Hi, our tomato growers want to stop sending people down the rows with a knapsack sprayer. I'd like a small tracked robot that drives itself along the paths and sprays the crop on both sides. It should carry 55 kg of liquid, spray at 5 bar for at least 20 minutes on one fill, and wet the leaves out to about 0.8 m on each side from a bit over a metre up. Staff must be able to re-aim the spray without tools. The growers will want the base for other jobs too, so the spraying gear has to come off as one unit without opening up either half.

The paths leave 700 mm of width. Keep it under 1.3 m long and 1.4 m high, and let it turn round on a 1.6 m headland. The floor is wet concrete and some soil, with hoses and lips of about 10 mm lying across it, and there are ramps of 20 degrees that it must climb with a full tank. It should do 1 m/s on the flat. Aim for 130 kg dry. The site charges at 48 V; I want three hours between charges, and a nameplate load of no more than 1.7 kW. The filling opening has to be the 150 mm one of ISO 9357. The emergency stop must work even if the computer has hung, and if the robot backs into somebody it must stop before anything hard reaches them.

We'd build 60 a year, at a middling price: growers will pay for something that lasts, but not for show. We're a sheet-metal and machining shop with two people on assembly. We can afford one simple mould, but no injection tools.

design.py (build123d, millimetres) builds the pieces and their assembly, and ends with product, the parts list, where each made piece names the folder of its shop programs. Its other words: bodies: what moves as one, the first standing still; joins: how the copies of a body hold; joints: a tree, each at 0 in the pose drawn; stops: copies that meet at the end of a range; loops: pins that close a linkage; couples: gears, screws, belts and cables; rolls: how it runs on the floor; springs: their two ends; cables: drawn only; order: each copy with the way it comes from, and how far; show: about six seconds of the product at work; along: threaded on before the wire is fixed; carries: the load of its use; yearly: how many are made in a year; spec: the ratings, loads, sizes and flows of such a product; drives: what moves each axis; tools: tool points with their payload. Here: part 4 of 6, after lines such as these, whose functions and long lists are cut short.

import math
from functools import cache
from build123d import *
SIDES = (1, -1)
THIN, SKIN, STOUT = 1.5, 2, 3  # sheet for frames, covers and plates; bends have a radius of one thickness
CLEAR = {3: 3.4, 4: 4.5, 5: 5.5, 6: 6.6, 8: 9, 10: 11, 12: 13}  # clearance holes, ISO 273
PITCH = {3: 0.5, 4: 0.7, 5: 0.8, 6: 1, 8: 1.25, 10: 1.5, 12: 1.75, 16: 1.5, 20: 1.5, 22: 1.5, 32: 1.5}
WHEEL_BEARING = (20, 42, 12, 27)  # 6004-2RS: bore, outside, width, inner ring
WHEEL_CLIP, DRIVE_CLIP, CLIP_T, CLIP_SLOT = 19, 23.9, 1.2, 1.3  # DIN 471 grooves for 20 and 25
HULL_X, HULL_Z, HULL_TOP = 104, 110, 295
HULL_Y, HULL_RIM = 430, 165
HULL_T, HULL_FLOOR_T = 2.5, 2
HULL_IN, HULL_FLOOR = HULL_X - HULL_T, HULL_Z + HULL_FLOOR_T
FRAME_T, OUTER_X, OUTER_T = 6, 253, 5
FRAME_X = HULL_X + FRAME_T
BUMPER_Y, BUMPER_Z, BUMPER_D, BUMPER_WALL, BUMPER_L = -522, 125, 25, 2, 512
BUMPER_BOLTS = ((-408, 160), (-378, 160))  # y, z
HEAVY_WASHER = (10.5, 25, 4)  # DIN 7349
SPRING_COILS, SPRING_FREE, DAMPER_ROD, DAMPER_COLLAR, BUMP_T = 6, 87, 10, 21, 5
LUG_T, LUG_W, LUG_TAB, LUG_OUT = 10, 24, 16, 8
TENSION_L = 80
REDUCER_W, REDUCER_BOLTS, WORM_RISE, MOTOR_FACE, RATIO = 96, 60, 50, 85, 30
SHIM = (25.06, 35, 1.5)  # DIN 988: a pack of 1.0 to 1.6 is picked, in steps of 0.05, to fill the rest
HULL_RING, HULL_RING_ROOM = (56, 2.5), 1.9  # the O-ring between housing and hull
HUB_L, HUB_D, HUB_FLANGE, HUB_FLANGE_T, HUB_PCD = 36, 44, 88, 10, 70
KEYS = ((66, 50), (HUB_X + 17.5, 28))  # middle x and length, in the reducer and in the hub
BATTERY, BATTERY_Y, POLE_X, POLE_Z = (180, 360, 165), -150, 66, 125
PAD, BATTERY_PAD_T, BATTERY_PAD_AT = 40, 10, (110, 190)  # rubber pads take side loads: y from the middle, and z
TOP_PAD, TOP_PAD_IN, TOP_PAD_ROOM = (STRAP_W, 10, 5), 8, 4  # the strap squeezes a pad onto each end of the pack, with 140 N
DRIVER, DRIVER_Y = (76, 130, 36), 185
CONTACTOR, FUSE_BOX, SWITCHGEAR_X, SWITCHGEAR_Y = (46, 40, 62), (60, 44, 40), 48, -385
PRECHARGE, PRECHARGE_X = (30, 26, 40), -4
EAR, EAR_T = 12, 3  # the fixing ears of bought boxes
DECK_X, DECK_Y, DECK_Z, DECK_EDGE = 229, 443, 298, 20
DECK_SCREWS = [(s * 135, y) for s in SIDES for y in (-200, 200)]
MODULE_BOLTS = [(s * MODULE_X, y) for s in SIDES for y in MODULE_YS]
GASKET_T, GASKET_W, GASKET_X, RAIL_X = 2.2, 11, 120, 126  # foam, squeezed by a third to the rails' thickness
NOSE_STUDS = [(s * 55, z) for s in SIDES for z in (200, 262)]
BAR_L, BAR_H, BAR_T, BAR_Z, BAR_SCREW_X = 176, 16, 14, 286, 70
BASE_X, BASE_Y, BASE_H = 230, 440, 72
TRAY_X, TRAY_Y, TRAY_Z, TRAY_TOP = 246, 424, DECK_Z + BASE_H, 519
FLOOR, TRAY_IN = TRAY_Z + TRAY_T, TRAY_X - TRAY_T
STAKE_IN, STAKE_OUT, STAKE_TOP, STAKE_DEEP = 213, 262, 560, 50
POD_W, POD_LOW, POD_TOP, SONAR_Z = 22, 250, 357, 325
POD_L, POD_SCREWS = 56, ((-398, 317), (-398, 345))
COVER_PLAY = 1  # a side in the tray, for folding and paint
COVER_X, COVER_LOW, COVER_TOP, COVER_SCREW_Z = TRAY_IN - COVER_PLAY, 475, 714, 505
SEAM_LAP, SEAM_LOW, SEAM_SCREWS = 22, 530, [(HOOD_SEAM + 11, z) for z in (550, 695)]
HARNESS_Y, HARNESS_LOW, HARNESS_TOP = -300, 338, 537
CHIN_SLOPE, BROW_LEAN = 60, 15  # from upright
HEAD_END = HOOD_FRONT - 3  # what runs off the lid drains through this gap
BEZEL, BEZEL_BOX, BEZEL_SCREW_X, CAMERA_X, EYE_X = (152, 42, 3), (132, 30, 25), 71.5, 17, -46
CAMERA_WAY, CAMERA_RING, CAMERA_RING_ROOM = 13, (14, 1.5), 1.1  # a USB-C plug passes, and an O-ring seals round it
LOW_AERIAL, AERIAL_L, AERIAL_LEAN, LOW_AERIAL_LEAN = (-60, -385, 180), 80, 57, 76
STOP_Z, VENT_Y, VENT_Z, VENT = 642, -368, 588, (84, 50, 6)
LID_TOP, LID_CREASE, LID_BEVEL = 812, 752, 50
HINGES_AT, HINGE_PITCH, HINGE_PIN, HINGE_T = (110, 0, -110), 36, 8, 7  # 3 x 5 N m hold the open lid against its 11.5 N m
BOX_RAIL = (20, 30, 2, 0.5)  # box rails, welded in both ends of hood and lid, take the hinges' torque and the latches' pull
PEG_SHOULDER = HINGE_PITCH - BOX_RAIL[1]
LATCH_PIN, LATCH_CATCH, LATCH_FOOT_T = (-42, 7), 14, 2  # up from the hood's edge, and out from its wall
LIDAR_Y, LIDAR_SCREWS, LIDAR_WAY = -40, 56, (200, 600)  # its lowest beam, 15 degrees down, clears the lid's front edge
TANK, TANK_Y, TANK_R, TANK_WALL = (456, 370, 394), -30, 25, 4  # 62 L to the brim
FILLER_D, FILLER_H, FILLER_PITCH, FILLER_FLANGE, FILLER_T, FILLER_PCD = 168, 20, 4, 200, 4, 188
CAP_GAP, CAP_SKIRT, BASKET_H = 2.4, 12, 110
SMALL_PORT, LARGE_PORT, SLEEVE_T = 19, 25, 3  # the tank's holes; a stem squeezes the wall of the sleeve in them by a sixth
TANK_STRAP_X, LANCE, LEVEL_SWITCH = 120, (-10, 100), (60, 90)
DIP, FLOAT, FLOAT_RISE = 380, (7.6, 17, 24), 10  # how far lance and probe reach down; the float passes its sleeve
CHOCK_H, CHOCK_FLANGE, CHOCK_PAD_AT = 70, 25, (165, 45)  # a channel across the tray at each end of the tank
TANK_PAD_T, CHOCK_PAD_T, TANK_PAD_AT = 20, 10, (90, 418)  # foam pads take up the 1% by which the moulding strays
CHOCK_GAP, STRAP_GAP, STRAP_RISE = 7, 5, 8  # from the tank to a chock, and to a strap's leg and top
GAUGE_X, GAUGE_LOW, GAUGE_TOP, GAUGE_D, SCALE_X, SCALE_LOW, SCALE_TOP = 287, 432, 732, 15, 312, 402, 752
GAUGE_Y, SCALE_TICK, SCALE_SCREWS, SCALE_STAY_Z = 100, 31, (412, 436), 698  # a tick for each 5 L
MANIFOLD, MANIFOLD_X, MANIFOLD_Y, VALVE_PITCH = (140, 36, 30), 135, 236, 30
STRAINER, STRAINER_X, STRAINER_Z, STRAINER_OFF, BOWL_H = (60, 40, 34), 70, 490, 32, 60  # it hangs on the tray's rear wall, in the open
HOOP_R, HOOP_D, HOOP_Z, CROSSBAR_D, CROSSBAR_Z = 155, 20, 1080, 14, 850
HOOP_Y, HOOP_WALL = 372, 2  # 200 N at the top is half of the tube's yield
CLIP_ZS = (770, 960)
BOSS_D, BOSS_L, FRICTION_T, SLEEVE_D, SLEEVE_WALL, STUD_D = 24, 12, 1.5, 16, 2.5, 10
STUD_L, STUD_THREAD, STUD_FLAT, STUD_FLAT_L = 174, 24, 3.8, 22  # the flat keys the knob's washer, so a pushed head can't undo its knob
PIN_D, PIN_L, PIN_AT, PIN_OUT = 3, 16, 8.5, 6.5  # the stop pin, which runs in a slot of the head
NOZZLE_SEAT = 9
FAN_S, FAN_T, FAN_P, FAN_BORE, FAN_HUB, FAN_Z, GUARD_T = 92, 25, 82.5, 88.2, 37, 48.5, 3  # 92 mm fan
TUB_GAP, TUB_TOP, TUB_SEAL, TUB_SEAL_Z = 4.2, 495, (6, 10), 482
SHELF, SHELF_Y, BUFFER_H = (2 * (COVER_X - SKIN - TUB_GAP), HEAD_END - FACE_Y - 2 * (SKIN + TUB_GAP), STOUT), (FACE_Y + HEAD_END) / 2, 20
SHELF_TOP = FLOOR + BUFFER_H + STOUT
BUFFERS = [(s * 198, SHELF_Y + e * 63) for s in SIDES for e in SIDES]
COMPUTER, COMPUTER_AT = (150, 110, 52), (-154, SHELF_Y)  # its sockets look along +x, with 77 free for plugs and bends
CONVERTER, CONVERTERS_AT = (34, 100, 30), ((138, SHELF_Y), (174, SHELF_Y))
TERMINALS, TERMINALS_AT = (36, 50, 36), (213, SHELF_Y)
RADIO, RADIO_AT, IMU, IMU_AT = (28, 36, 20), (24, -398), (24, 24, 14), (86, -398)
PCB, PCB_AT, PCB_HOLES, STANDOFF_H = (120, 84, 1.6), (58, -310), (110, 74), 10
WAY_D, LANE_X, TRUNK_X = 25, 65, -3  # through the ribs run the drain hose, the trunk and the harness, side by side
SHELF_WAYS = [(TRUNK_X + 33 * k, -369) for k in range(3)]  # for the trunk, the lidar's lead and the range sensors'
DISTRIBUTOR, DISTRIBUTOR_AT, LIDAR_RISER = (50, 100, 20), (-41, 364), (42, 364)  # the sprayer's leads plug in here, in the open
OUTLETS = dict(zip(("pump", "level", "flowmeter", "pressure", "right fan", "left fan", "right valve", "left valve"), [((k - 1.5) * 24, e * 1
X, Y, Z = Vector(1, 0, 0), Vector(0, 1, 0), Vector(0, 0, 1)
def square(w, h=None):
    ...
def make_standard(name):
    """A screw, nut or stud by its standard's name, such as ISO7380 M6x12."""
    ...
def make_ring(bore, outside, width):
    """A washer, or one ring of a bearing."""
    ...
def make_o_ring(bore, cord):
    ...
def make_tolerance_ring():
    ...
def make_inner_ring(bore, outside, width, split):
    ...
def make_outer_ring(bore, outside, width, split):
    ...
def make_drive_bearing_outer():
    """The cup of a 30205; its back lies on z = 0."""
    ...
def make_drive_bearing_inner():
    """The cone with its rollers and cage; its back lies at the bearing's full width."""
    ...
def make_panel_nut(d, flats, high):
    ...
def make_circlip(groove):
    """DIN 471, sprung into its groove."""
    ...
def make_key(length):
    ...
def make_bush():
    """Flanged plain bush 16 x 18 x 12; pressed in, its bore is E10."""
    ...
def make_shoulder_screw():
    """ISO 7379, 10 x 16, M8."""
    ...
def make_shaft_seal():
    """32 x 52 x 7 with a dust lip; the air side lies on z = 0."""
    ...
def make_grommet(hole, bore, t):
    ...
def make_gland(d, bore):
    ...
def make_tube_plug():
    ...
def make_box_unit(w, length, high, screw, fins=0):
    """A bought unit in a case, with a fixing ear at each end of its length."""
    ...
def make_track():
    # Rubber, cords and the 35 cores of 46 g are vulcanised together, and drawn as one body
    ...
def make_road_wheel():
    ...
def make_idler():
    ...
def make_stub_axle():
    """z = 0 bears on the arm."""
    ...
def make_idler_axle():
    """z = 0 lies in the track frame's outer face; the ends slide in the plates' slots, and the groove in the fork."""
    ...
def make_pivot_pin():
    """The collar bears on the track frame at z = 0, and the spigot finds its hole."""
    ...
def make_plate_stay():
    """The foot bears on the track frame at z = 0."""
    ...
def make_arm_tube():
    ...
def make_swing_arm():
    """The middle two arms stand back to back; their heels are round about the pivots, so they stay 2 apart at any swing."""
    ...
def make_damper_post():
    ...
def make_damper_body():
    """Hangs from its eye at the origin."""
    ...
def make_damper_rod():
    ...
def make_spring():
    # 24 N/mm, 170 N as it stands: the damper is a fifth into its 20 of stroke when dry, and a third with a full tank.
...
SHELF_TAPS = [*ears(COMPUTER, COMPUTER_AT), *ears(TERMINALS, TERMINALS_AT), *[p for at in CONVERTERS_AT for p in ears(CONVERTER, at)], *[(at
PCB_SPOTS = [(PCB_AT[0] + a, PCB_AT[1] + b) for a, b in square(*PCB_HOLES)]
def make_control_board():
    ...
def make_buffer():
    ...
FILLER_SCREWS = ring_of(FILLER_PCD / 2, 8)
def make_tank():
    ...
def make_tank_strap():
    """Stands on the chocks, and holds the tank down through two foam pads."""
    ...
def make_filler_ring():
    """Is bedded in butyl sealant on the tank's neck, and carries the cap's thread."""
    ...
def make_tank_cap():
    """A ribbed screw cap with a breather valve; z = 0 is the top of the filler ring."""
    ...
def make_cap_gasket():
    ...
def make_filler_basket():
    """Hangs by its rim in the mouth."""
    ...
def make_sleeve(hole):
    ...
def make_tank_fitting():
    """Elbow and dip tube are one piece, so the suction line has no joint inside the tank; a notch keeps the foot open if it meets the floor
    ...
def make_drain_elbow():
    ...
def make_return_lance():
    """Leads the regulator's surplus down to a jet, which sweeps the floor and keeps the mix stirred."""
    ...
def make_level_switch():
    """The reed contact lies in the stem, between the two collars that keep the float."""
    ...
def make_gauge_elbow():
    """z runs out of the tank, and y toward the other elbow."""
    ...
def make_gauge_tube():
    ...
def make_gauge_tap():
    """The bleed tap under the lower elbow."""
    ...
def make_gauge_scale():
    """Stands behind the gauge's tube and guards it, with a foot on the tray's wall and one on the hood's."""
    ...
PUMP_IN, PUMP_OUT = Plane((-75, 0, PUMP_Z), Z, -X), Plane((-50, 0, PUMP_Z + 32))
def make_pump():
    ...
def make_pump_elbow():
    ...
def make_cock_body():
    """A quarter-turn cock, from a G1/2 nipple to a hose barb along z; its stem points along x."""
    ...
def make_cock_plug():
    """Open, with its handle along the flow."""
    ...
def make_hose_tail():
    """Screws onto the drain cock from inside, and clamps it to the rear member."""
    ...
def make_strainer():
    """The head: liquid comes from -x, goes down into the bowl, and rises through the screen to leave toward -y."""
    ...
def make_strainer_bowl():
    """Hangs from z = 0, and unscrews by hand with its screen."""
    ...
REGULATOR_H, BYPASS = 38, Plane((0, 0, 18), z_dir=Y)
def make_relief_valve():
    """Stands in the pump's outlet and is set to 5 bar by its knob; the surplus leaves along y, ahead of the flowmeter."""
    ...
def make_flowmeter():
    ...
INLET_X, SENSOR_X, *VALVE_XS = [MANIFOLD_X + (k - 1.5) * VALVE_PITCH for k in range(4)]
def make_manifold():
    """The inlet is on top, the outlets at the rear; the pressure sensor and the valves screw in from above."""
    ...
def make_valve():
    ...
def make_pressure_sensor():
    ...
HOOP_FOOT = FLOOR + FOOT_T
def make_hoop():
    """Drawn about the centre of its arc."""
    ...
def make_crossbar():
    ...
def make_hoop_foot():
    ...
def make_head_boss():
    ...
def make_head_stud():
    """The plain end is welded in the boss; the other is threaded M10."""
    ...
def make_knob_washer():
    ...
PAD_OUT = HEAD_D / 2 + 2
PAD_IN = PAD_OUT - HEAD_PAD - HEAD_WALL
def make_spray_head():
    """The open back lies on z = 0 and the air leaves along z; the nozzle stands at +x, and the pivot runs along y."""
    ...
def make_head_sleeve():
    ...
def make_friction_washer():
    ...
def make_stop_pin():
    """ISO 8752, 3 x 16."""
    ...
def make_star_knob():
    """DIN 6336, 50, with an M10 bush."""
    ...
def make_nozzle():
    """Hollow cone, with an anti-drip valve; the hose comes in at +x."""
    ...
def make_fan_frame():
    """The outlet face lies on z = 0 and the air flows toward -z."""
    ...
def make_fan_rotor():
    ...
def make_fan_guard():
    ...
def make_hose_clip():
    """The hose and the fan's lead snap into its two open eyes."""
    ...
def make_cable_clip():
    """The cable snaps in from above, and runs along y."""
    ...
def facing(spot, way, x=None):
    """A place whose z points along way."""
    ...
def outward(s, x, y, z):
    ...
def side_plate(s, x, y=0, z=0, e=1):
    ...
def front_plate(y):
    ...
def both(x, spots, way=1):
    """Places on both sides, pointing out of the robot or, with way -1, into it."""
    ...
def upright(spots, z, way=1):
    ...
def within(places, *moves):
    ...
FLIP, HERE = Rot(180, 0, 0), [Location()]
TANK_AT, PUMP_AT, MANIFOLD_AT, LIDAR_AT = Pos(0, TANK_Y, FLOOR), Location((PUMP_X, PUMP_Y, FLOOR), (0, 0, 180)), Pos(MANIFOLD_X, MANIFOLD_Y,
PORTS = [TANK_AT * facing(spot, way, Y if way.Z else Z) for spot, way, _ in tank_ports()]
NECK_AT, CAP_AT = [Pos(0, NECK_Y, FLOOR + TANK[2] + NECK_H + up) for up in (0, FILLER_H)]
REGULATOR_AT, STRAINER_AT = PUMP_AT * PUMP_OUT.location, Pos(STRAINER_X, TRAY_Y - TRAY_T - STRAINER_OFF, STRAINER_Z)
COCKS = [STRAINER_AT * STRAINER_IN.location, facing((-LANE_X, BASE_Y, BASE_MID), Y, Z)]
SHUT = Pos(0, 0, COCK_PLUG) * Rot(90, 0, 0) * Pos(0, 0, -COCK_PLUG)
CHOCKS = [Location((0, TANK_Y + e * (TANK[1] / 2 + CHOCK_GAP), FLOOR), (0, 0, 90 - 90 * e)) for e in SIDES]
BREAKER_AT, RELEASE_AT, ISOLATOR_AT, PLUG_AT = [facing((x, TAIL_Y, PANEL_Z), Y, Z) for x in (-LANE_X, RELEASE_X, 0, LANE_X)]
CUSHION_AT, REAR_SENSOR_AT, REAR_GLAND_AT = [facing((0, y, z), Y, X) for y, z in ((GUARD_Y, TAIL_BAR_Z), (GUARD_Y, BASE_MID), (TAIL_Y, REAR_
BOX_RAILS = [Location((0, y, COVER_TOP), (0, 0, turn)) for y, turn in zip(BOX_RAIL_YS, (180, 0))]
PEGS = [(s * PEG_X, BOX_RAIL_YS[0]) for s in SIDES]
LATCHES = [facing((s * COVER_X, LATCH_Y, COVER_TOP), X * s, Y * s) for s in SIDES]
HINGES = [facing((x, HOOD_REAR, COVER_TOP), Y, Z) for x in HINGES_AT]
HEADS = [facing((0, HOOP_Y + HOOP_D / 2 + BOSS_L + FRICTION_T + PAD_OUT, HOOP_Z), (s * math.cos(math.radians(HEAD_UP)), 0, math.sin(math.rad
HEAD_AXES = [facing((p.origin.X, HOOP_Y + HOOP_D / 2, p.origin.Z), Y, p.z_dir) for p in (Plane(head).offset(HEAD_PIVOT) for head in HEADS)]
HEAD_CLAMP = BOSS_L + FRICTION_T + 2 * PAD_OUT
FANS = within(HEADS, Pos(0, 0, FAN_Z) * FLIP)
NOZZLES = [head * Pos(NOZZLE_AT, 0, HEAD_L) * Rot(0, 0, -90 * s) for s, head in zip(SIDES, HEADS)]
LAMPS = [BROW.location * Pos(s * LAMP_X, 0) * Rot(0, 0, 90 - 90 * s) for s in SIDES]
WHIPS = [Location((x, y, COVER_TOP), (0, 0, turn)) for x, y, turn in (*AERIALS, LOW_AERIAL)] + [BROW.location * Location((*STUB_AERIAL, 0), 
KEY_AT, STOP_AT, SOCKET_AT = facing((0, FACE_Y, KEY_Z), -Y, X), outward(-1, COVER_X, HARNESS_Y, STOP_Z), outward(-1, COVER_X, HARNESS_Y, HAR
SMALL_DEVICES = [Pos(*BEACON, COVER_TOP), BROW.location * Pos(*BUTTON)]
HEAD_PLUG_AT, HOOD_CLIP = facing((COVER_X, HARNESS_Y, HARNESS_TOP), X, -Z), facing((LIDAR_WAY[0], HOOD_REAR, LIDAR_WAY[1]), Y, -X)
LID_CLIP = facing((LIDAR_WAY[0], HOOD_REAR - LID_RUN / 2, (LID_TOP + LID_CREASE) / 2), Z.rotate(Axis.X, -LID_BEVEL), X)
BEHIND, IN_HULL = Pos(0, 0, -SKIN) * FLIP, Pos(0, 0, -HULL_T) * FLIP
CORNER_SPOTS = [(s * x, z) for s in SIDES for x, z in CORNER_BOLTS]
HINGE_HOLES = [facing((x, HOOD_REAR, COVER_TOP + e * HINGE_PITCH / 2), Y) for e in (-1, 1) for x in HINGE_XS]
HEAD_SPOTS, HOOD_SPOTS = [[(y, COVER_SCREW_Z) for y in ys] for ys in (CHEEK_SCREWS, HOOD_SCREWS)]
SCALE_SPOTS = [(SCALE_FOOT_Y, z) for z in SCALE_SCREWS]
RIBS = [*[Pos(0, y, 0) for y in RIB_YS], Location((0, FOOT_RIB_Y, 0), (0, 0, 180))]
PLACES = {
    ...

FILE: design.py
    "Contactor": [Pos(-SWITCHGEAR_X, SWITCHGEAR_Y, HULL_FLOOR)],
    "Precharge unit": [Pos(PRECHARGE_X, SWITCHGEAR_Y, HULL_FLOOR)],
    "Fuse": [Pos(SWITCHGEAR_X, SWITCHGEAR_Y, HULL_FLOOR)],
    "Main switch": [ISOLATOR_AT],
    "Main switch knob": [ISOLATOR_AT],
    "Main switch nut": [ISOLATOR_AT * IN_HULL],
    "Breaker": [BREAKER_AT],
    "Breaker nut": [BREAKER_AT * IN_HULL],
    "Module socket": [PLUG_AT],
    "Connector nut": [PLUG_AT * IN_HULL],
    "Module plug": [PLUG_AT],
    "Hull stud": upright(HULL_TAPS + BATTERY_SCREWS, HULL_Z),
    "Hull nut": upright(HULL_TAPS, HULL_FLOOR + EAR_T),
    "Battery": [Pos(0, BATTERY_Y, HULL_FLOOR)],
    "Battery strap": [Pos(0, BATTERY_Y, HULL_FLOOR)],
    "Battery top pad": upright([(0, BATTERY_Y + e * (BATTERY[1] / 2 - TOP_PAD_IN)) for e in SIDES], HULL_FLOOR + BATTERY[2] + TOP_PAD_ROOM, -1),
    "Battery nut": upright(BATTERY_SCREWS, HULL_FLOOR + THIN),
    "Battery pad": both(HULL_IN, [(BATTERY_Y + e * BATTERY_PAD_AT[0], BATTERY_PAD_AT[1]) for e in SIDES], -1),
    "Bumper": [outward(1, 0, BUMPER_Y, BUMPER_Z)],
    "Bumper arm": [side_plate(s, FRAME_X + FRAME_T / 2) for s in SIDES],
    "Bumper plug": both(BUMPER_L / 2, [(BUMPER_Y, BUMPER_Z)]),
    "Bumper bolt": both(FRAME_X + FRAME_T, BUMPER_BOLTS),
    "Bumper nut": both(HULL_IN, BUMPER_BOLTS, -1),
    "Nose plate": [front_plate(-HULL_Y - HULL_T)],
    "Nose stud": [facing((x, -HULL_Y - HULL_T - THIN, z), Y) for x, z in NOSE_STUDS],
    "Nose nut": [facing((x, -HULL_Y, z), Y) for x, z in NOSE_STUDS],
    "Deck gasket": [Pos(0, 0, DECK_Z - THIN - GASKET_T)],
    "Deck": HERE,
    "Deck screw": upright(DECK_SCREWS, DECK_Z),
    "Light bar": [facing((0, -HULL_Y - HULL_T - THIN, BAR_Z), -Y, X)],
    "Light bar screw": [facing((x, -HULL_Y, z), Y) for x, z in BAR_SCREWS],
    "Base front": HERE,
    "Base rib": RIBS,
    "Base rear": HERE,
    "Base side left": HERE,
    "Base side right": HERE,
    "Tray": HERE,
    "Tank chock": CHOCKS,
    "Chock nut": upright(TANK_SCREWS, FLOOR + CHOCK_H - THIN, -1),
    "Chock pad": within(CHOCKS, *[facing((s * CHOCK_PAD_AT[0], 0, CHOCK_PAD_AT[1]), -Y, X) for s in SIDES]),
    "Corner post": [Location((s * TRAY_X, -e * TRAY_Y, (TRAY_Z + STAKE_TOP) / 2), (90 - 90 * e, 90 - 90 * s, 0)) for e in SIDES for s in SIDES],
    "Module weld nut": upright(MODULE_BOLTS, DECK_Z + THIN),
    "Module bolt": upright(MODULE_BOLTS, HULL_TOP - HULL_T, -1),
    "Front board": HERE,
    "Corner plate": [facing((0, -BASE_Y - STOUT / 2, 0), Y * -s, X * s) for s in SIDES],
    "Corner bolt": [facing((x, -BASE_Y - STOUT, z), -Y) for x, z in CORNER_SPOTS],
    "Corner weld nut": [facing((x, THIN - BASE_Y, z), Y, X) for x, z in CORNER_SPOTS],
    "Pod left": [Pos(BASE_X, -BASE_Y, 0)],
    "Pod right": [Pos(-BASE_X, -BASE_Y, 0)],
    "Range sensor": [Location((s * BASE_X, -BASE_Y, SONAR_Z), (0, 90 - 90 * s, 0)) for s in SIDES],
    "Pod screw": both(BASE_X + POD_W - 7, POD_SCREWS),
    "Pod nut": both(BASE_X - THIN, POD_SCREWS, -1),
    "Floor nut": upright(FLOOR_NUTS, TRAY_Z, -1),

    "Foot nut": upright(BUFFERS, TRAY_Z, -1) + upright(FOOT_FRONT + FOOT_REAR, TRAY_Z - THIN, -1),
    "Floor grommet": upright(FLOOR_WAYS, FLOOR) + within(RIBS, *[facing(way, -Y) for way in RIB_WAYS]) + [outward(1, BASE_X, HARNESS_Y, HARNESS_LOW), facing((LANE_X, BASE_Y, BASE_MID), Y)],
    "Cable gland": [REAR_GLAND_AT],
    "Gland nut": [REAR_GLAND_AT * IN_HULL],
    "Head socket": [HEAD_PLUG_AT],
    "Head socket nut": [HEAD_PLUG_AT * BEHIND],
    "Head plug": [HEAD_PLUG_AT],
    "Buffer": upright(BUFFERS, FLOOR),
    "Shelf": [Pos(0, 0, FLOOR + BUFFER_H)],
    "Tub wall": [Location((0, SHELF_Y, SHELF_TOP), (0, 0, turn)) for turn in (0, 180)],
    "Tub seal": [Pos(0, SHELF_Y, TUB_SEAL_Z)],
    "Tub gland": upright(SHELF_WAYS, SHELF_TOP),
    "Tub gland nut": upright(SHELF_WAYS, FLOOR + BUFFER_H, -1),
    "Shelf screw": upright(BUFFERS, SHELF_TOP),
    "Terminal block": [Pos(*TERMINALS_AT, SHELF_TOP)],
    "Computer": [Pos(*COMPUTER_AT, SHELF_TOP)],
    "Converter 24 V": [Pos(*CONVERTERS_AT[0], SHELF_TOP)],
    "Converter 12 V": [Pos(*CONVERTERS_AT[1], SHELF_TOP)],
    "Radio": [Location((*RADIO_AT, SHELF_TOP), (0, 0, 90))],
    "Inertial sensor": [Location((*IMU_AT, SHELF_TOP), (0, 0, 90))],
    "Unit nut": upright(SHELF_TAPS, FLOOR + BUFFER_H, -1),
    "Unit screw": upright(SHELF_TAPS, SHELF_TOP + EAR_T),
    "Standoff": upright(PCB_SPOTS, FLOOR + BUFFER_H),
    "Control board": [Pos(*PCB_AT, FLOOR + BUFFER_H + STANDOFF_H)],
    "Board screw": upright(PCB_SPOTS, FLOOR + BUFFER_H + STANDOFF_H + PCB[2]),
    "Tank": [TANK_AT],
    "Filler ring": [NECK_AT],
    "Filler screw": [NECK_AT * Pos(*p, FILLER_T) for p in FILLER_SCREWS],
    "Filler nut": [NECK_AT * Pos(*p, -TANK_WALL) * FLIP for p in FILLER_SCREWS],
    "Tank cap": [CAP_AT],
    "Cap gasket": [CAP_AT * Pos(0, 0, CAP_GAP) * FLIP],
    "Filler basket": [CAP_AT],
    "Tank pad": both(TRAY_IN, [(TANK_Y + e * TANK_PAD_AT[0], TANK_PAD_AT[1]) for e in SIDES], -1),
    "Strap pad": upright([(a, TANK_Y + b) for a, b in square(2 * TANK_STRAP_X, TANK[1] - 2 * TANK_R - PAD)], FLOOR + TANK[2] + STRAP_RISE, -1),
    "Tank sleeve": PORTS[:4],
    "Large sleeve": PORTS[4:],
    "Tank fitting": PORTS[:1],
    "Return lance": PORTS[1:2],
    "Drain elbow": PORTS[5:],
    "Level switch": PORTS[4:5],
    "Level float": [PORTS[4] * Pos(0, 0, 2 - DIP)],
    "Tank strap": [Pos(s * TANK_STRAP_X, TANK_Y, FLOOR + CHOCK_H) for s in SIDES],
    "Strap screw": upright(TANK_SCREWS, FLOOR + CHOCK_H + THIN),
    "Gauge elbow": [facing((-TANK[0] / 2, GAUGE_Y, z), -X, Y * -e) for z, e in ((GAUGE_LOW, 1), (GAUGE_TOP, -1))],
    "Gauge tube": [Pos(-GAUGE_X, GAUGE_Y, GAUGE_LOW + 10)],
    "Gauge tap": upright([(-GAUGE_X, GAUGE_Y)], GAUGE_LOW - 10, -1),
    "Gauge scale": HERE,
    "Scale screw": both(TRAY_X + STOUT, SCALE_SPOTS)[2:] + [outward(-1, COVER_X + STOUT, SCALE_FOOT_Y, SCALE_STAY_Z)],
    "Scale nut": both(TRAY_IN, SCALE_SPOTS, -1)[2:] + [outward(-1, COVER_X, SCALE_FOOT_Y, SCALE_STAY_Z) * BEHIND],
    "Pump": [PUMP_AT],
    "Pump screw": upright(PUMP_SCREWS, FLOOR + 4),
    "Pump elbow": [PUMP_AT * PUMP_IN.location],
    "Strainer": [STRAINER_AT],
    "Strainer bowl": [STRAINER_AT * Pos(0, 0, -STRAINER[2] / 2)],
    "Strainer screw": [facing(p, Y) for p in STRAINER_SCREWS],
    "Cock body": COCKS,
    "Cock plug": [COCKS[0], COCKS[1] * SHUT],
    "Hose tail": [COCKS[1] * Pos(0, 0, -THIN) * FLIP],
    "Flowmeter": [REGULATOR_AT * Pos(0, 0, REGULATOR_H)],
    "Manifold": [MANIFOLD_AT],
    "Manifold screw": upright(MANIFOLD_SCREWS, FLOOR + MANIFOLD[2]),
    "Solenoid valve": upright([(x, MANIFOLD_Y) for x in VALVE_XS], FLOOR + MANIFOLD[2]),
    "Relief valve": [REGULATOR_AT],
    "Pressure sensor": [Pos(SENSOR_X, MANIFOLD_Y, FLOOR + MANIFOLD[2])],
    "Distributor": [Pos(*DISTRIBUTOR_AT, FLOOR)],
    "Distributor screw": upright(DISTRIBUTOR_SCREWS, FLOOR + EAR_T),
    "Lead plug": [Pos(*DISTRIBUTOR_AT, FLOOR) * Pos(*p, DISTRIBUTOR[2]) for p in OUTLETS.values()],
    "Hood front": HERE,
    "Hood rear": HERE,
    "Hood nut": both(COVER_X - SKIN, HOOD_SPOTS, -1),
    "Cheek nut": both(COVER_X - SKIN, HEAD_SPOTS, -1),
    "Cover washer": both(COVER_X, HOOD_SPOTS) + both(COVER_X, HEAD_SPOTS),
    "Cover screw": both(TRAY_X, HOOD_SPOTS) + both(TRAY_X, HEAD_SPOTS),
    "Seam strip": [side_plate(s, COVER_X - 1.5 * SKIN) for s in SIDES],
    "Seam nut": both(COVER_X - 2 * SKIN, SEAM_SCREWS, -1),
    "Seam screw": both(COVER_X, SEAM_SCREWS),
    "Hood rail": within(BOX_RAILS, Pos(0, 0, -HINGE_PITCH / 2)),
    "Lid peg": upright(PEGS, COVER_TOP - PEG_SHOULDER / 2),
    "Peg screw": upright(PEGS, COVER_TOP - PEG_SHOULDER / 2 - BOX_RAIL[2], -1),
    "Lid": HERE,
    "Lid rail": within(BOX_RAILS, Pos(0, 0, HINGE_PITCH / 2)),
    "Latch base": LATCHES,
    "Latch hook": LATCHES,
    "Latch keeper": LATCHES,
    "Latch screw": both(COVER_X + LATCH_FOOT_T, LATCH_SPOTS) + both(COVER_X + LATCH_FOOT_T, KEEPER_SPOTS),
    "Latch nut": both(COVER_X - SKIN, LATCH_SPOTS, -1) + both(COVER_X - SKIN, KEEPER_SPOTS, -1),
    "Cable clip": [LID_CLIP, HOOD_CLIP],
    "Hinge fixed leaf": HINGES,
    "Hinge moving leaf": HINGES,
    "Hinge screw": within(HINGE_HOLES, Pos(0, 0, HINGE_T)),
    "Hinge nut": within(HINGE_HOLES, BEHIND),
    "Lidar plate": [Pos(0, LIDAR_Y, LID_TOP)],
    "Lidar base": [LIDAR_AT],
    "Lidar window": [LIDAR_AT],
    "Lidar cap": [LIDAR_AT],
    "Lidar screw": upright(LIDAR_SPOTS, LID_TOP - SKIN, -1),
    "Head shell": HERE,
    "Cheek left": [side_plate(1, COVER_X - SKIN / 2)],
    "Cheek right": [side_plate(-1, COVER_X - SKIN / 2)],
    "Head back": [front_plate(HEAD_END)],
    "Vent": both(COVER_X, [(VENT_Y, VENT_Z)]),
    "Lamp housing": LAMPS,
    "Lamp lens": LAMPS,
    "Lamp nut": within(LAMPS, BEHIND),
    "Camera bezel": [BROW.location],
    "Bezel screw": [BROW.location * Pos(s * BEZEL_SCREW_X, 0, BEZEL[2]) for s in SIDES],
    "Bezel nut": [BROW.location * Pos(s * BEZEL_SCREW_X, 0) * BEHIND for s in SIDES],
    "Depth camera": [SIGHT * Pos(CAMERA_X, 0, CAMERA_FLOOR)],
    "Depth camera face": [SIGHT * Pos(CAMERA_X, 0, CAMERA_FLOOR)],
    "Row camera": [SIGHT * Pos(EYE_X, 0, CAMERA_FLOOR)],
    "Camera O-ring": [SIGHT * Pos(x, 0, CAMERA_FLOOR - CAMERA_RING_ROOM / 2) for x in (CAMERA_X, EYE_X)],
    "Camera screw": [SIGHT * Pos(*p, -BEZEL_BOX[2]) * FLIP for p in CAMERA_SCREWS],
    "Key switch": [KEY_AT],
    "Key lock": [KEY_AT],
    "Stop button body": [STOP_AT],
    "Stop button head": [STOP_AT],
    "Charge socket": [SOCKET_AT],
    "Switch nut": within([KEY_AT, STOP_AT, SOCKET_AT], BEHIND),
    "Status lamp": SMALL_DEVICES[:1],
    "Start button": SMALL_DEVICES[1:],
    "Button nut": within(SMALL_DEVICES, BEHIND),
    "Aerial": WHIPS[:3],
    "Low aerial": WHIPS[3:4],
    "Stub aerial": WHIPS[4:],
    "Aerial nut": within(WHIPS, BEHIND),
    "Hoop": [Pos(0, HOOP_Y, HOOP_Z)],
    "Crossbar": [Pos(0, HOOP_Y, CROSSBAR_Z)],
    "Hoop foot": [Pos(s * HOOP_R, HOOP_Y, FLOOR) for s in SIDES],
    "Foot screw": upright(FOOT_SCREWS, HOOP_FOOT),
    "Hose clip": [Pos(s * HOOP_R, HOOP_Y, z) for s in SIDES for z in CLIP_ZS],
    "Head boss": HEAD_AXES,
    "Head stud": HEAD_AXES,
    "Stop pin": within(HEAD_AXES, Pos(PIN_AT, 0, BOSS_L + PIN_OUT - PIN_L)),
    "Friction washer": within(HEAD_AXES, Pos(0, 0, BOSS_L)),
    "Head sleeve": within(HEAD_AXES, Pos(0, 0, BOSS_L + FRICTION_T + PAD_OUT - PAD_IN)),
    "Knob washer": within(HEAD_AXES, Pos(0, 0, HEAD_CLAMP)),
    "Star knob": within(HEAD_AXES, Pos(0, 0, HEAD_CLAMP + SKIN)),
    "Spray head": HEADS,
    "Nozzle": NOZZLES,
    "Nozzle nut": within(NOZZLES, Pos(0, 0, -NOZZLE_SEAT) * FLIP),
    "Fan frame": FANS,
    "Fan rotor": FANS,
    "Fan guard": within(FANS, Pos(0, 0, FAN_T)),
    "Fan screw": within(FANS, *[Pos(*p, FAN_T + GUARD_T) for p in square(FAN_P)]),
}

# Class 8.8 or better. Screws without a locknut get medium threadlocker, and those through the hull's walls sealant in their holes.
STANDARD = {
    "Deck nut": "CLINCH M6", "Frame screw": "ISO4017 M12x35", "Stay screw": "ISO7380 M10x25", "Tension screw": f"ISO4017 M8x{TENSION_L}", "Tension nut": "ISO4032 M8",
    "Pivot bolt": "ISO4017 M10x20", "Outer screw": "ISO7380 M8x16", "Axle bolt": "ISO4017 M10x25", "Post screw": "ISO7380 M8x20",
    "Motor screw": "ISO4762 M6x18", "Housing screw": "ISO4762 M8x35", "Sprocket screw": "ISO4762 M8x20", "Hub screw": "ISO4017 M10x20",
    "Hull stud": "STUD M5x15", "Hull nut": "ISO10511 M5", "Battery nut": "ISO10511 M5", "Bumper bolt": "ISO4017 M8x25", "Bumper nut": "ISO10511 M8",
    "Nose stud": "STUD M6x12", "Nose nut": "ISO10511 M6", "Deck screw": "ISO7380 M6x12", "Light bar screw": "ISO7380 M4x12",
    "Module bolt": "ISO4017 M8x16", "Corner bolt": "ISO7380 M8x12", "Pod screw": "ISO4762 M5x20", "Pod nut": "CLINCH M5",
    "Floor nut": "CLINCH M5", "Foot nut": "CLINCH M6", "Shelf screw": "ISO7380 M6x10", "Unit screw": "ISO7380 M4x10", "Unit nut": "CLINCH M4",
    "Standoff": f"STANDOFF M3x{STANDOFF_H}", "Board screw": "ISO7380 M3x6", "Strap screw": "ISO7380 M5x8", "Chock nut": "CLINCH M5", "Strainer screw": "ISO7380 M5x12", "Distributor screw": "ISO7380 M5x10",
    "Scale screw": "ISO7380 M5x8", "Scale nut": "CLINCH M5", "Pump screw": "ISO7380 M5x10", "Manifold screw": "ISO4762 M5x35",
    "Hood nut": "CLINCH M5", "Cheek nut": "CLINCH M5", "Cover screw": "ISO7380 M5x8", "Hinge screw": "ISO10642 M6x16", "Hinge nut": "CLINCH M6",
    "Seam nut": "CLINCH M5", "Seam screw": "ISO7380 M5x8", "Peg screw": "ISO7380 M5x12", "Latch screw": "ISO7380 M4x8", "Latch nut": "CLINCH M4", "Carrier screw": "ISO4762 M6x12",
    "Lidar screw": "ISO7380 M5x20", "Bezel screw": "ISO7380 M3x10", "Bezel nut": "ISO10511 M3", "Camera screw": "ISO7380 M3x8",
    "Aerial nut": "ISO4032 M6", "Foot screw": "ISO4762 M6x16", "Nozzle nut": "ISO10511 M6", "Fan screw": "TAPPING 4.2x38", "Filler screw": "ISO7380 M4x16", "Filler nut": "ISO10511 M4",
}


def copies(name, piece=None):
    piece = make_standard(STANDARD[name]) if piece is None else piece
    return [place * piece for place in PLACES[name]]


if __name__ == "__main__":
    assembly = Compound(children=[
        *copies("Hull floor", make_hull_floor()),  # Hull floor
        *copies("Hull left", make_hull_left()),  # Hull left
        *copies("Hull right", make_hull_right()),  # Hull right
        *copies("Hull front", make_hull_front()),  # Hull front
        *copies("Hull rear", make_hull_rear()),  # Hull rear
        *copies("Guard arm", make_guard_arm()),  # Guard arm
        *copies("Rear guard", make_rear_guard()),  # Rear guard
        *copies("Tail bar", make_tail_bar()),  # Tail bar
        *copies("Bumper carrier", make_bumper_carrier()),  # Bumper carrier
        *copies("Bumper cushion", make_bumper_cushion()),  # Bumper cushion
        *copies("Carrier screw"),  # Carrier screw
        *copies("Rear sensor", make_rear_sensor()),  # Rear sensor
        *copies("Rear sensor nut", make_panel_nut(22, 26, 5)),  # Rear sensor nut
        *copies("Release button", make_start_button()),  # Release button
        *copies("Release nut", make_panel_nut(12, 15, 3)),  # Release nut
        *copies("Deck rail", make_deck_rail()),  # Deck rail
        *copies("Deck nut"),  # Deck nut
        *copies("Track frame", make_track_frame()),  # Track frame
        *copies("Frame screw"),  # Frame screw
        *copies("Plate stay", make_plate_stay()),  # Plate stay
        *copies("Stay screw"),  # Stay screw
        *copies("Outer plate", make_outer_plate()),  # Outer plate
        *copies("Tension lug", make_tension_lug()),  # Tension lug
        *copies("Tension screw"),  # Tension screw
        *copies("Tension nut"),  # Tension nut
        *copies("Pivot pin", make_pivot_pin()),  # Pivot pin
        *copies("Pivot washer", make_ring(*HEAVY_WASHER)),  # Pivot washer
        *copies("Pivot bolt"),  # Pivot bolt
        *copies("Outer screw"),  # Outer screw
        *copies("Swing arm", make_swing_arm()),  # Swing arm
        *copies("Arm tube", make_arm_tube()),  # Arm tube
        *copies("Bush", make_bush()),  # Bush
        *copies("Stub axle", make_stub_axle()),  # Stub axle
        *copies("Axle washer", make_ring(*HEAVY_WASHER)),  # Axle washer
        *copies("Axle bolt"),  # Axle bolt
        *copies("Road wheel", make_road_wheel()),  # Road wheel
        *copies("Idler", make_idler()),  # Idler
        *copies("Idler axle", make_idler_axle()),  # Idler axle
        *copies("Wheel bearing inner", make_inner_ring(*WHEEL_BEARING)),  # Wheel bearing inner
        *copies("Wheel bearing outer", make_outer_ring(*WHEEL_BEARING)),  # Wheel bearing outer
        *copies("Tolerance ring", make_tolerance_ring()),  # Tolerance ring
        *copies("Wheel circlip", make_circlip(WHEEL_CLIP)),  # Wheel circlip
        *copies("Damper post", make_damper_post()),  # Damper post
        *copies("Post screw"),  # Post screw
        *copies("Damper body", make_damper_body()),  # Damper body
        *copies("Damper rod", make_damper_rod()),  # Damper rod
        *copies("Bump rubber", make_ring(DAMPER_ROD, 22, BUMP_T)),  # Bump rubber
        *copies("Spring", make_spring()),  # Spring
        *copies("Spring seat", make_spring_seat()),  # Spring seat
        *copies("Upper eye screw", make_shoulder_screw()),  # Upper eye screw
        *copies("Lower eye screw", make_shoulder_screw()),  # Lower eye screw
        *copies("Track", make_track()),  # Track
        *copies("Drive bearing inner", make_drive_bearing_inner()),  # Drive bearing inner
        *copies("Drive bearing outer", make_drive_bearing_outer()),  # Drive bearing outer
        *copies("Reducer housing", make_reducer_housing()),  # Reducer housing
        *copies("Reducer input", make_reducer_input()),  # Reducer input
        *copies("Reducer output", make_reducer_output()),  # Reducer output
        *copies("Motor stator", make_motor_stator()),  # Motor stator
        *copies("Motor rotor", make_motor_rotor()),  # Motor rotor
        *copies("Motor brake", make_motor_brake()),  # Motor brake
        *copies("Motor encoder", make_motor_encoder()),  # Motor encoder
        *copies("Motor screw"),  # Motor screw
        *copies("Shaft housing", make_shaft_housing()),  # Shaft housing
        *copies("Housing O-ring", make_o_ring(*HULL_RING)),  # Housing O-ring
        *copies("Housing screw"),  # Housing screw
        *copies("Shaft seal", make_shaft_seal()),  # Shaft seal
        *copies("Drive shaft", make_drive_shaft()),  # Drive shaft
        *copies("Cone spacer", make_cone_spacer()),  # Cone spacer
        *copies("Shaft shim", make_ring(*SHIM)),  # Shaft shim
        *copies("Shaft circlip", make_circlip(DRIVE_CLIP)),  # Shaft circlip
        *copies("Reducer key", make_key(KEYS[0][1])),  # Reducer key
        *copies("Hub key", make_key(KEYS[1][1])),  # Hub key
        *copies("Sprocket hub", make_sprocket_hub()),  # Sprocket hub
        *copies("Sprocket", make_sprocket()),  # Sprocket
        *copies("Sprocket screw"),  # Sprocket screw
        *copies("Hub washer", make_ring(10.5, HUB_D + 6, 2.5)),  # Hub washer
        *copies("Hub screw"),  # Hub screw
        *copies("Motor driver", make_box_unit(*DRIVER, 5, 7)),  # Motor driver
        *copies("Contactor", make_box_unit(*CONTACTOR, 5)),  # Contactor
        *copies("Precharge unit", make_box_unit(*PRECHARGE, 5)),  # Precharge unit
        *copies("Fuse", make_box_unit(*FUSE_BOX, 5)),  # Fuse
        *copies("Main switch", make_main_switch()),  # Main switch
        *copies("Main switch knob", make_main_switch_knob()),  # Main switch knob
        *copies("Main switch nut", make_panel_nut(32, 36, 4)),  # Main switch nut
        *copies("Breaker", make_breaker()),  # Breaker
        *copies("Breaker nut", make_panel_nut(12, 15, 3)),  # Breaker nut
        *copies("Module socket", make_module_socket()),  # Module socket
        *copies("Connector nut", make_panel_nut(20, 26, 5)),  # Connector nut
        *copies("Module plug", make_module_plug()),  # Module plug
        *copies("Hull stud"),  # Hull stud
        *copies("Hull nut"),  # Hull nut
        *copies("Battery", make_battery()),  # Battery
        *copies("Battery strap", make_battery_strap()),  # Battery strap
        *copies("Battery top pad", make_battery_top_pad()),  # Battery top pad
        *copies("Battery nut"),  # Battery nut
        *copies("Battery pad", make_pad(BATTERY_PAD_T)),  # Battery pad
        *copies("Bumper", make_bumper()),  # Bumper
        *copies("Bumper arm", make_bumper_arm()),  # Bumper arm
        *copies("Bumper plug", make_tube_plug()),  # Bumper plug
        *copies("Bumper bolt"),  # Bumper bolt
        *copies("Bumper nut"),  # Bumper nut
        *copies("Nose plate", make_nose_plate()),  # Nose plate
        *copies("Nose stud"),  # Nose stud
        *copies("Nose nut"),  # Nose nut
        *copies("Deck gasket", make_gasket()),  # Deck gasket
        *copies("Deck", make_deck()),  # Deck
        *copies("Deck screw"),  # Deck screw
        *copies("Light bar", make_light_bar()),  # Light bar
        *copies("Light bar screw"),  # Light bar screw
        *copies("Base front", make_base_front()),  # Base front
        *copies("Base rib", make_base_rib()),  # Base rib
        *copies("Base rear", make_base_rear()),  # Base rear
        *copies("Base side left", make_base_side_left()),  # Base side left
        *copies("Base side right", make_base_side_right()),  # Base side right
        *copies("Tray", make_tray()),  # Tray
        *copies("Tank chock", make_tank_chock()),  # Tank chock
        *copies("Chock nut"),  # Chock nut
        *copies("Chock pad", make_pad(CHOCK_PAD_T)),  # Chock pad
        *copies("Corner post", make_corner_post()),  # Corner post
        *copies("Module weld nut", make_panel_nut(8, 14, 6.5)),  # Module weld nut
        *copies("Module bolt"),  # Module bolt
        *copies("Front board", make_front_board()),  # Front board
        *copies("Corner plate", make_corner_plate()),  # Corner plate
        *copies("Corner bolt"),  # Corner bolt
        *copies("Corner weld nut", make_panel_nut(8, 14, 6.5)),  # Corner weld nut
        *copies("Pod left", make_pod_left()),  # Pod left
        *copies("Pod right", make_pod_right()),  # Pod right
        *copies("Range sensor", make_sonar()),  # Range sensor
        *copies("Pod screw"),  # Pod screw
        *copies("Pod nut"),  # Pod nut
        *copies("Floor nut"),  # Floor nut
        *copies("Foot nut"),  # Foot nut
        *copies("Floor grommet", make_grommet(WAY_D, 19, THIN)),  # Floor grommet
        *copies("Cable gland", make_gland(16, 9)),  # Cable gland
        *copies("Gland nut", make_panel_nut(16, 20, 3)),  # Gland nut
        *copies("Head socket", make_module_socket()),  # Head socket
        *copies("Head socket nut", make_panel_nut(20, 26, 5)),  # Head socket nut
        *copies("Head plug", make_head_plug()),  # Head plug
        *copies("Buffer", make_buffer()),  # Buffer
        *copies("Shelf", make_shelf()),  # Shelf
        *copies("Tub wall", make_tub_wall()),  # Tub wall
        *copies("Tub seal", make_tub_seal()),  # Tub seal
        *copies("Tub gland", make_gland(20, 10.5)),  # Tub gland
        *copies("Tub gland nut", make_panel_nut(20, 26, 5)),  # Tub gland nut
        *copies("Shelf screw"),  # Shelf screw
        *copies("Terminal block", make_box_unit(*TERMINALS, 4)),  # Terminal block
        *copies("Computer", make_computer()),  # Computer
        *copies("Converter 24 V", make_box_unit(*CONVERTER, 4, 4)),  # Converter 24 V
        *copies("Converter 12 V", make_box_unit(*CONVERTER, 4, 4)),  # Converter 12 V
        *copies("Radio", make_box_unit(*RADIO, 4)),  # Radio
        *copies("Inertial sensor", make_box_unit(*IMU, 4)),  # Inertial sensor
        *copies("Unit nut"),  # Unit nut
        *copies("Unit screw"),  # Unit screw
        *copies("Standoff"),  # Standoff
        *copies("Control board", make_control_board()),  # Control board
        *copies("Board screw"),  # Board screw
        *copies("Tank", make_tank()),  # Tank
        *copies("Filler ring", make_filler_ring()),  # Filler ring
        *copies("Filler screw"),  # Filler screw
        *copies("Filler nut"),  # Filler nut
        *copies("Tank cap", make_tank_cap()),  # Tank cap
        *copies("Cap gasket", make_cap_gasket()),  # Cap gasket
        *copies("Filler basket", make_filler_basket()),  # Filler basket
        *copies("Tank pad", make_pad(TANK_PAD_T)),  # Tank pad
        *copies("Tank sleeve", make_sleeve(SMALL_PORT)),  # Tank sleeve
        *copies("Large sleeve", make_sleeve(LARGE_PORT)),  # Large sleeve
        *copies("Tank fitting", make_tank_fitting()),  # Tank fitting
        *copies("Return lance", make_return_lance()),  # Return lance
        *copies("Drain elbow", make_drain_elbow()),  # Drain elbow
        *copies("Level switch", make_level_switch()),  # Level switch
        *copies("Level float", make_ring(*FLOAT)),  # Level float
        *copies("Tank strap", make_tank_strap()),  # Tank strap
        *copies("Strap screw"),  # Strap screw
        *copies("Strap pad", make_pad(CHOCK_PAD_T)),  # Strap pad
        *copies("Gauge elbow", make_gauge_elbow()),  # Gauge elbow
        *copies("Gauge tube", make_gauge_tube()),  # Gauge tube
        *copies("Gauge tap", make_gauge_tap()),  # Gauge tap
        *copies("Gauge scale", make_gauge_scale()),  # Gauge scale
        *copies("Scale screw"),  # Scale screw
        *copies("Scale nut"),  # Scale nut
        *copies("Pump", make_pump()),  # Pump
        *copies("Pump screw"),  # Pump screw
        *copies("Pump elbow", make_pump_elbow()),  # Pump elbow
        *copies("Strainer", make_strainer()),  # Strainer
        *copies("Strainer bowl", make_strainer_bowl()),  # Strainer bowl
        *copies("Strainer screw"),  # Strainer screw
        *copies("Cock body", make_cock_body()),  # Cock body

        *copies("Cock plug", make_cock_plug()),  # Cock plug
        *copies("Hose tail", make_hose_tail()),  # Hose tail
        *copies("Flowmeter", make_flowmeter()),  # Flowmeter
        *copies("Manifold", make_manifold()),  # Manifold
        *copies("Manifold screw"),  # Manifold screw
        *copies("Solenoid valve", make_valve()),  # Solenoid valve
        *copies("Relief valve", make_relief_valve()),  # Relief valve
        *copies("Pressure sensor", make_pressure_sensor()),  # Pressure sensor
        *copies("Distributor", make_distributor()),  # Distributor
        *copies("Distributor screw"),  # Distributor screw
        *copies("Lead plug", make_lead_plug()),  # Lead plug
        *copies("Hood front", make_hood_front()),  # Hood front
        *copies("Hood rear", make_hood_rear()),  # Hood rear
        *copies("Hood nut"),  # Hood nut
        *copies("Cheek nut"),  # Cheek nut
        *copies("Cover washer", make_ring(CLEAR[5], 15, COVER_PLAY)),  # Cover washer
        *copies("Cover screw"),  # Cover screw
        *copies("Seam strip", make_seam_strip()),  # Seam strip
        *copies("Seam nut"),  # Seam nut
        *copies("Seam screw"),  # Seam screw
        *copies("Hood rail", make_hood_rail()),  # Hood rail
        *copies("Lid peg", make_lid_peg()),  # Lid peg
        *copies("Peg screw"),  # Peg screw
        *copies("Lid", make_lid()),  # Lid
        *copies("Lid rail", make_lid_rail()),  # Lid rail
        *copies("Latch base", make_latch_base()),  # Latch base
        *copies("Latch hook", make_latch_hook()),  # Latch hook
        *copies("Latch keeper", make_latch_keeper()),  # Latch keeper
        *copies("Latch screw"),  # Latch screw
        *copies("Latch nut"),  # Latch nut
        *copies("Cable clip", make_cable_clip()),  # Cable clip
        *copies("Hinge fixed leaf", make_hinge_fixed()),  # Hinge fixed leaf
        *copies("Hinge moving leaf", make_hinge_moving()),  # Hinge moving leaf
        *copies("Hinge screw"),  # Hinge screw
        *copies("Hinge nut"),  # Hinge nut
        *copies("Lidar plate", make_lidar_plate()),  # Lidar plate
        *copies("Lidar base", make_lidar_base()),  # Lidar base
        *copies("Lidar window", make_lidar_window()),  # Lidar window
        *copies("Lidar cap", make_lidar_cap()),  # Lidar cap
        *copies("Lidar screw"),  # Lidar screw
        *copies("Head shell", make_head_shell()),  # Head shell
        *copies("Cheek left", make_cheek_left()),  # Cheek left
        *copies("Cheek right", make_cheek_right()),  # Cheek right
        *copies("Head back", make_head_back()),  # Head back
        *copies("Vent", make_vent()),  # Vent
        *copies("Lamp housing", make_lamp_housing()),  # Lamp housing
        *copies("Lamp lens", make_lamp_lens()),  # Lamp lens
        *copies("Lamp nut", make_panel_nut(16, 20, 5)),  # Lamp nut
        *copies("Camera bezel", make_camera_bezel()),  # Camera bezel
        *copies("Bezel screw"),  # Bezel screw
        *copies("Bezel nut"),  # Bezel nut
        *copies("Depth camera", make_depth_camera()),  # Depth camera
        *copies("Depth camera face", make_camera_face()),  # Depth camera face
        *copies("Row camera", make_row_camera()),  # Row camera
        *copies("Camera O-ring", make_o_ring(*CAMERA_RING)),  # Camera O-ring
        *copies("Camera screw"),  # Camera screw
        *copies("Key switch", make_key_switch()),  # Key switch
        *copies("Key lock", make_key_lock()),  # Key lock
        *copies("Stop button body", make_stop_body()),  # Stop button body
        *copies("Stop button head", make_stop_mushroom()),  # Stop button head
        *copies("Charge socket", make_charge_socket()),  # Charge socket
        *copies("Switch nut", make_panel_nut(22, 26, 5)),  # Switch nut
        *copies("Status lamp", make_beacon()),  # Status lamp
        *copies("Start button", make_start_button()),  # Start button
        *copies("Button nut", make_panel_nut(12, 15, 3)),  # Button nut
        *copies("Aerial", make_aerial(AERIAL_LEAN, AERIAL_L)),  # Aerial
        *copies("Low aerial", make_aerial(LOW_AERIAL_LEAN, AERIAL_L)),  # Low aerial
        *copies("Stub aerial", make_aerial(90 - BROW_LEAN, 22)),  # Stub aerial
        *copies("Aerial nut"),  # Aerial nut
        *copies("Hoop", make_hoop()),  # Hoop
        *copies("Crossbar", make_crossbar()),  # Crossbar
        *copies("Hoop foot", make_hoop_foot()),  # Hoop foot
        *copies("Foot screw"),  # Foot screw
        *copies("Hose clip", make_hose_clip()),  # Hose clip
        *copies("Head boss", make_head_boss()),  # Head boss
        *copies("Head stud", make_head_stud()),  # Head stud
        *copies("Stop pin", make_stop_pin()),  # Stop pin
        *copies("Friction washer", make_friction_washer()),  # Friction washer
        *copies("Head sleeve", make_head_sleeve()),  # Head sleeve
        *copies("Knob washer", make_knob_washer()),  # Knob washer
        *copies("Star knob", make_star_knob()),  # Star knob
        *copies("Spray head", make_spray_head()),  # Spray head
        *copies("Nozzle", make_nozzle()),  # Nozzle
        *copies("Nozzle nut"),  # Nozzle nut
        *copies("Fan frame", make_fan_frame()),  # Fan frame
        *copies("Fan rotor", make_fan_rotor()),  # Fan rotor
        *copies("Fan guard", make_fan_guard()),  # Fan guard
        *copies("Fan screw"),  # Fan screw
    ])


# The product

BLACK, RED, WHITE, ZINC = "black paint", "#c8101c paint", "white paint", "zinc steel"
STEEL, SHEET, ALLOY, BAR = "mild steel S235", "steel DC01", "aluminium 5052-H32", "aluminium 6061-T6"
MADE = {
    "Hull floor": (STEEL, BLACK), "Hull left": (STEEL, BLACK), "Hull right": (STEEL, BLACK), "Hull front": (STEEL, BLACK), "Hull rear": (STEEL, BLACK), "Deck rail": (SHEET, BLACK), "Track frame": (STEEL, BLACK), "Outer plate": (STEEL, BLACK),
    "Tension lug": (STEEL, BLACK), "Pivot pin": ("stainless steel 303", "stainless steel"), "Swing arm": (STEEL, BLACK), "Arm tube": (STEEL, BLACK),
    "Stub axle": ("steel C45", ZINC), "Road wheel": ("acetal (POM)", "black plastic"), "Idler": ("acetal (POM)", "black plastic"), "Idler axle": ("steel C45", ZINC),
    "Damper post": ("free-cutting steel 11SMnPb30", ZINC), "Spring": ("spring steel", RED), "Spring seat": (BAR, "black anodised aluminium"),
    "Shaft housing": (BAR, "black anodised aluminium"), "Drive shaft": ("steel C45", "bright steel"), "Sprocket hub": ("steel C45", ZINC), "Sprocket": ("steel C45", "blackened steel"),
    "Battery strap": ("stainless steel 304", "stainless steel"), "Bumper": (STEEL, BLACK), "Bumper arm": (STEEL, BLACK), "Nose plate": (ALLOY, WHITE),
    "Guard arm": (STEEL, BLACK), "Rear guard": (STEEL, BLACK), "Tail bar": (STEEL, BLACK),
    "Deck gasket": ("foam", "black rubber"), "Deck": (ALLOY, WHITE), "Plate stay": (BAR, "black anodised aluminium"), "Cone spacer": ("steel C45", "bright steel"),
    "Base front": (SHEET, RED), "Base rib": (SHEET, RED), "Base rear": (SHEET, RED), "Base side left": (SHEET, RED), "Base side right": (SHEET, RED),
    "Tray": (SHEET, RED), "Tank chock": (SHEET, RED), "Corner post": (SHEET, RED), "Front board": (SHEET, RED), "Corner plate": (ALLOY, RED),
    "Pod left": ("PA12", "black plastic"), "Pod right": ("PA12", "black plastic"), "Shelf": (ALLOY, "aluminium"), "Control board": ("FR4", "green"),
    "Tank": ("HDPE", "white plastic"), "Tank strap": ("stainless steel 304", "stainless steel"), "Gauge scale": ("stainless steel 304", "stainless steel"),
    "Hood front": (ALLOY, RED), "Hood rear": (ALLOY, RED), "Lid": (ALLOY, RED), "Lidar plate": (BAR, RED),
    "Seam strip": (ALLOY, RED), "Hood rail": ("aluminium 6063-T6", RED), "Lid rail": ("aluminium 6063-T6", RED), "Lid peg": ("acetal (POM)", "black plastic"),
    "Head shell": (ALLOY, WHITE), "Cheek left": (ALLOY, WHITE), "Cheek right": (ALLOY, WHITE), "Camera bezel": ("PA12", "grey plastic"),
    "Head back": (ALLOY, WHITE), "Tub wall": (ALLOY, "aluminium"),
    "Head stud": ("stainless steel 304", "stainless steel"), "Knob washer": ("stainless steel 304", "stainless steel"),
    "Hoop": ("structural steel S355", RED), "Crossbar": (STEEL, RED), "Hoop foot": (STEEL, RED), "Head boss": (STEEL, RED),
    "Friction washer": ("rubber EPDM", "black rubber"), "Head sleeve": (BAR, "aluminium"), "Spray head": ("PA12", RED),
}


def thread(male, d, start, end, pitch=None):
    """A thread between two points; a number stands for that height on the z axis."""
    start, end = [[0, 0, p] if isinstance(p, (int, float)) else list(p) for p in (start, end)]
    return {"male": male, "d": d, "pitch": pitch or PITCH[d], "from": start, "to": end}


def taps(d, spots, deep):
    return [thread(False, d, (*p, 0), (*p, deep)) for p in spots]


def pipe(male, size, plane, deep):
    return thread(male, size[0], plane.origin, plane.origin - plane.z_dir * deep, size[1])


def bought(name, material, finish, grams, *threads, **more):
    return {"bought": name, "material": material, "finish": finish, "grams": grams, **({"threads": list(threads)} if threads else {}), **more}


TAPPED = {
    "Tension lug": {"threads": [thread(False, 8, (0, LUG_OUT, -LUG_T / 2), (0, LUG_OUT, LUG_T / 2))]},
    "Head stud": {"threads": [thread(True, STUD_D, STUD_L, STUD_L - STUD_THREAD)]},
}
DAMPER = "oil damper for a coil spring, 131 mm between eyes, 20 mm stroke, with bump rubber"
REDUCER = "right-angle worm gearbox NMRV 050, 30:1, 25 mm hollow output, 80 mm servo flange, 80% efficient"
MOTOR = "brushless servo motor 48 V 750 W, 3000 rpm, 2.4 N m, 80 mm flange, with 24 V spring brake and 1024-line encoder"
LIDAR, HINGE = "16-beam lidar, 12 V 9 W, Ethernet", "torque hinge 60 x 60, left, 5 N m, for M6"
HEADLAMP, DEPTH = "oval LED lamp 24 V 3 W, IP67", "stereo depth camera 90 x 25 x 25, USB 5 V 3 W, IP65"
KEY, STOP = "panel key switch 22 mm, 2 positions, maintained, 1 NO, 60 V 10 A", "emergency stop button 22 mm, 60 mm head, twist release, 2 NC, IP65"
GAUGE, FAN = "tank level gauge, 300 mm between centres, push-in elbows, with bleed tap", "axial fan 92 x 92 x 25 with brushless motor, 24 V 12 W, 4800 rpm, 160 m3/h, IP68"
COCK, FILTER = "quarter-turn plug valve G1/2 to 13 mm hose, 10 bar", "suction strainer G1/2, 80 mesh, with screw-off bowl and M5 inserts"
CAP, LEVEL = "sprayer tank screw cap 168 x 4, with gasket and breather valve", "float level switch, 380 mm stem, 17 mm magnet float, reed contact, push-in"
LATCH = "over-centre draw latch with sprung hook and safety catch, stainless, 100 N pull, for M4"
SAFETY_BUMPER = "foam safety bumper 500 x 60 x 100 on an aluminium profile, 70 mm overtravel, two NC contact chains 24 V 1 A, IP65"
BULKHEAD = bought("keyed bulkhead socket M20, 12 poles, 60 V 10 A, IP68", "PA6", "black plastic", 15, thread(True, 20, 0, -12), thread(True, 20, 4, 14))
SWITCH_NUT = bought("panel nut M22 x 1.5", "PA6", "grey plastic", 3, thread(False, 22, 0, 5))
ISOLATOR = "battery main switch 60 V 100 A, lockable, 32 mm, IP67"
GLAND_NUT, BUTTON_NUT = bought("gland locknut M20 x 1.5", "PA6", "black plastic", 2, thread(False, 20, 0, 5)), bought("panel nut M12 x 1", "brass", "nickel", 2, thread(False, 12, 0, 3, 1))
WELD_NUT = bought("hexagon weld nut DIN 929 M8", STEEL, ZINC, 6, thread(False, 8, 0, 6.5))
EYE_SCREW = bought("shoulder screw 10 x 16, M8, ISO 7379, 12.9", "alloy steel 12.9", "blackened steel", 24.1, thread(True, 8, -2.8, -13))
BOUGHT = {
    "Module weld nut": WELD_NUT, "Corner weld nut": WELD_NUT, "Upper eye screw": EYE_SCREW, "Lower eye screw": EYE_SCREW,
    "Bush": bought("flanged plain bush 16 x 18 x 12, flange 24, plastic", "filled pa6 with solid lubricant", "dark grey plastic", 1.22),
    **{f"Wheel bearing {ring}": bought("sealed ball bearing 6004-2RS, 20 x 42 x 12", "bearing steel 100Cr6", "ground steel", grams) for ring, grams in (("inner", 22), ("outer", 47))},
    **{f"Drive bearing {ring}": bought("taper roller bearing 30205, 25 x 52 x 16.25", "bearing steel 100Cr6", "ground steel", grams) for ring, grams in (("inner", 100), ("outer", 50))},
    "Shaft shim": bought("shim rings 25 x 35, steel, DIN 988, a pack of 1.0 to 1.6 picked to fit", "steel strip, cold rolled", "steel", 5.5),
    "Wheel circlip": bought("shaft circlip DIN 471 20 x 1.2, groove 19 x 1.3", "spring steel", "blackened spring steel", 1.3),
    "Shaft circlip": bought("shaft circlip DIN 471 25 x 1.2, groove 23.9 x 1.3", "spring steel", "blackened spring steel", 1.9),
    "Damper body": bought(DAMPER, "steel", "black paint", 130), "Damper rod": bought(DAMPER, "steel", "dark grey paint", 80), "Bump rubber": bought(DAMPER, "rubber", "black rubber", 2),
    "Tolerance ring": bought("tolerance ring 42 x 12 for a 44 mm bore, stainless", "stainless spring steel 301", "stainless steel", 4),
    "Housing O-ring": bought("ORING {}x{}".format(*HULL_RING), "rubber NBR", "black rubber", 1.1), "Camera O-ring": bought("ORING {}x{}".format(*CAMERA_RING), "rubber EPDM", "black rubber", 0.1),
    "Track": bought("endless rubber track belt 75 x 60 x 35, with steel cords and 35 forged, hardened steel core bars", "rubber", "black rubber", 3850),
    "Reducer housing": bought(REDUCER, "aluminium", "grey paint", 2000, *[thread(False, 8, (s * REDUCER_W / 2, a, b), (s * (REDUCER_W / 2 - 18), a, b)) for s in SIDES for a, b in square(REDUCER_BOLTS)], *[thread(False, 6, (a, -MOTOR_FACE, WORM_RISE + b), (a, 12 - MOTOR_FACE, WORM_RISE + b)) for a, b in MOTOR_SCREWS]),
    "Reducer input": bought(REDUCER, "steel", "bright steel", 450), "Reducer output": bought(REDUCER, "bronze", "bronze", 1050),
    "Motor stator": bought(MOTOR, "aluminium", "black paint", 1900), "Motor rotor": bought(MOTOR, "steel", "bright steel", 900),
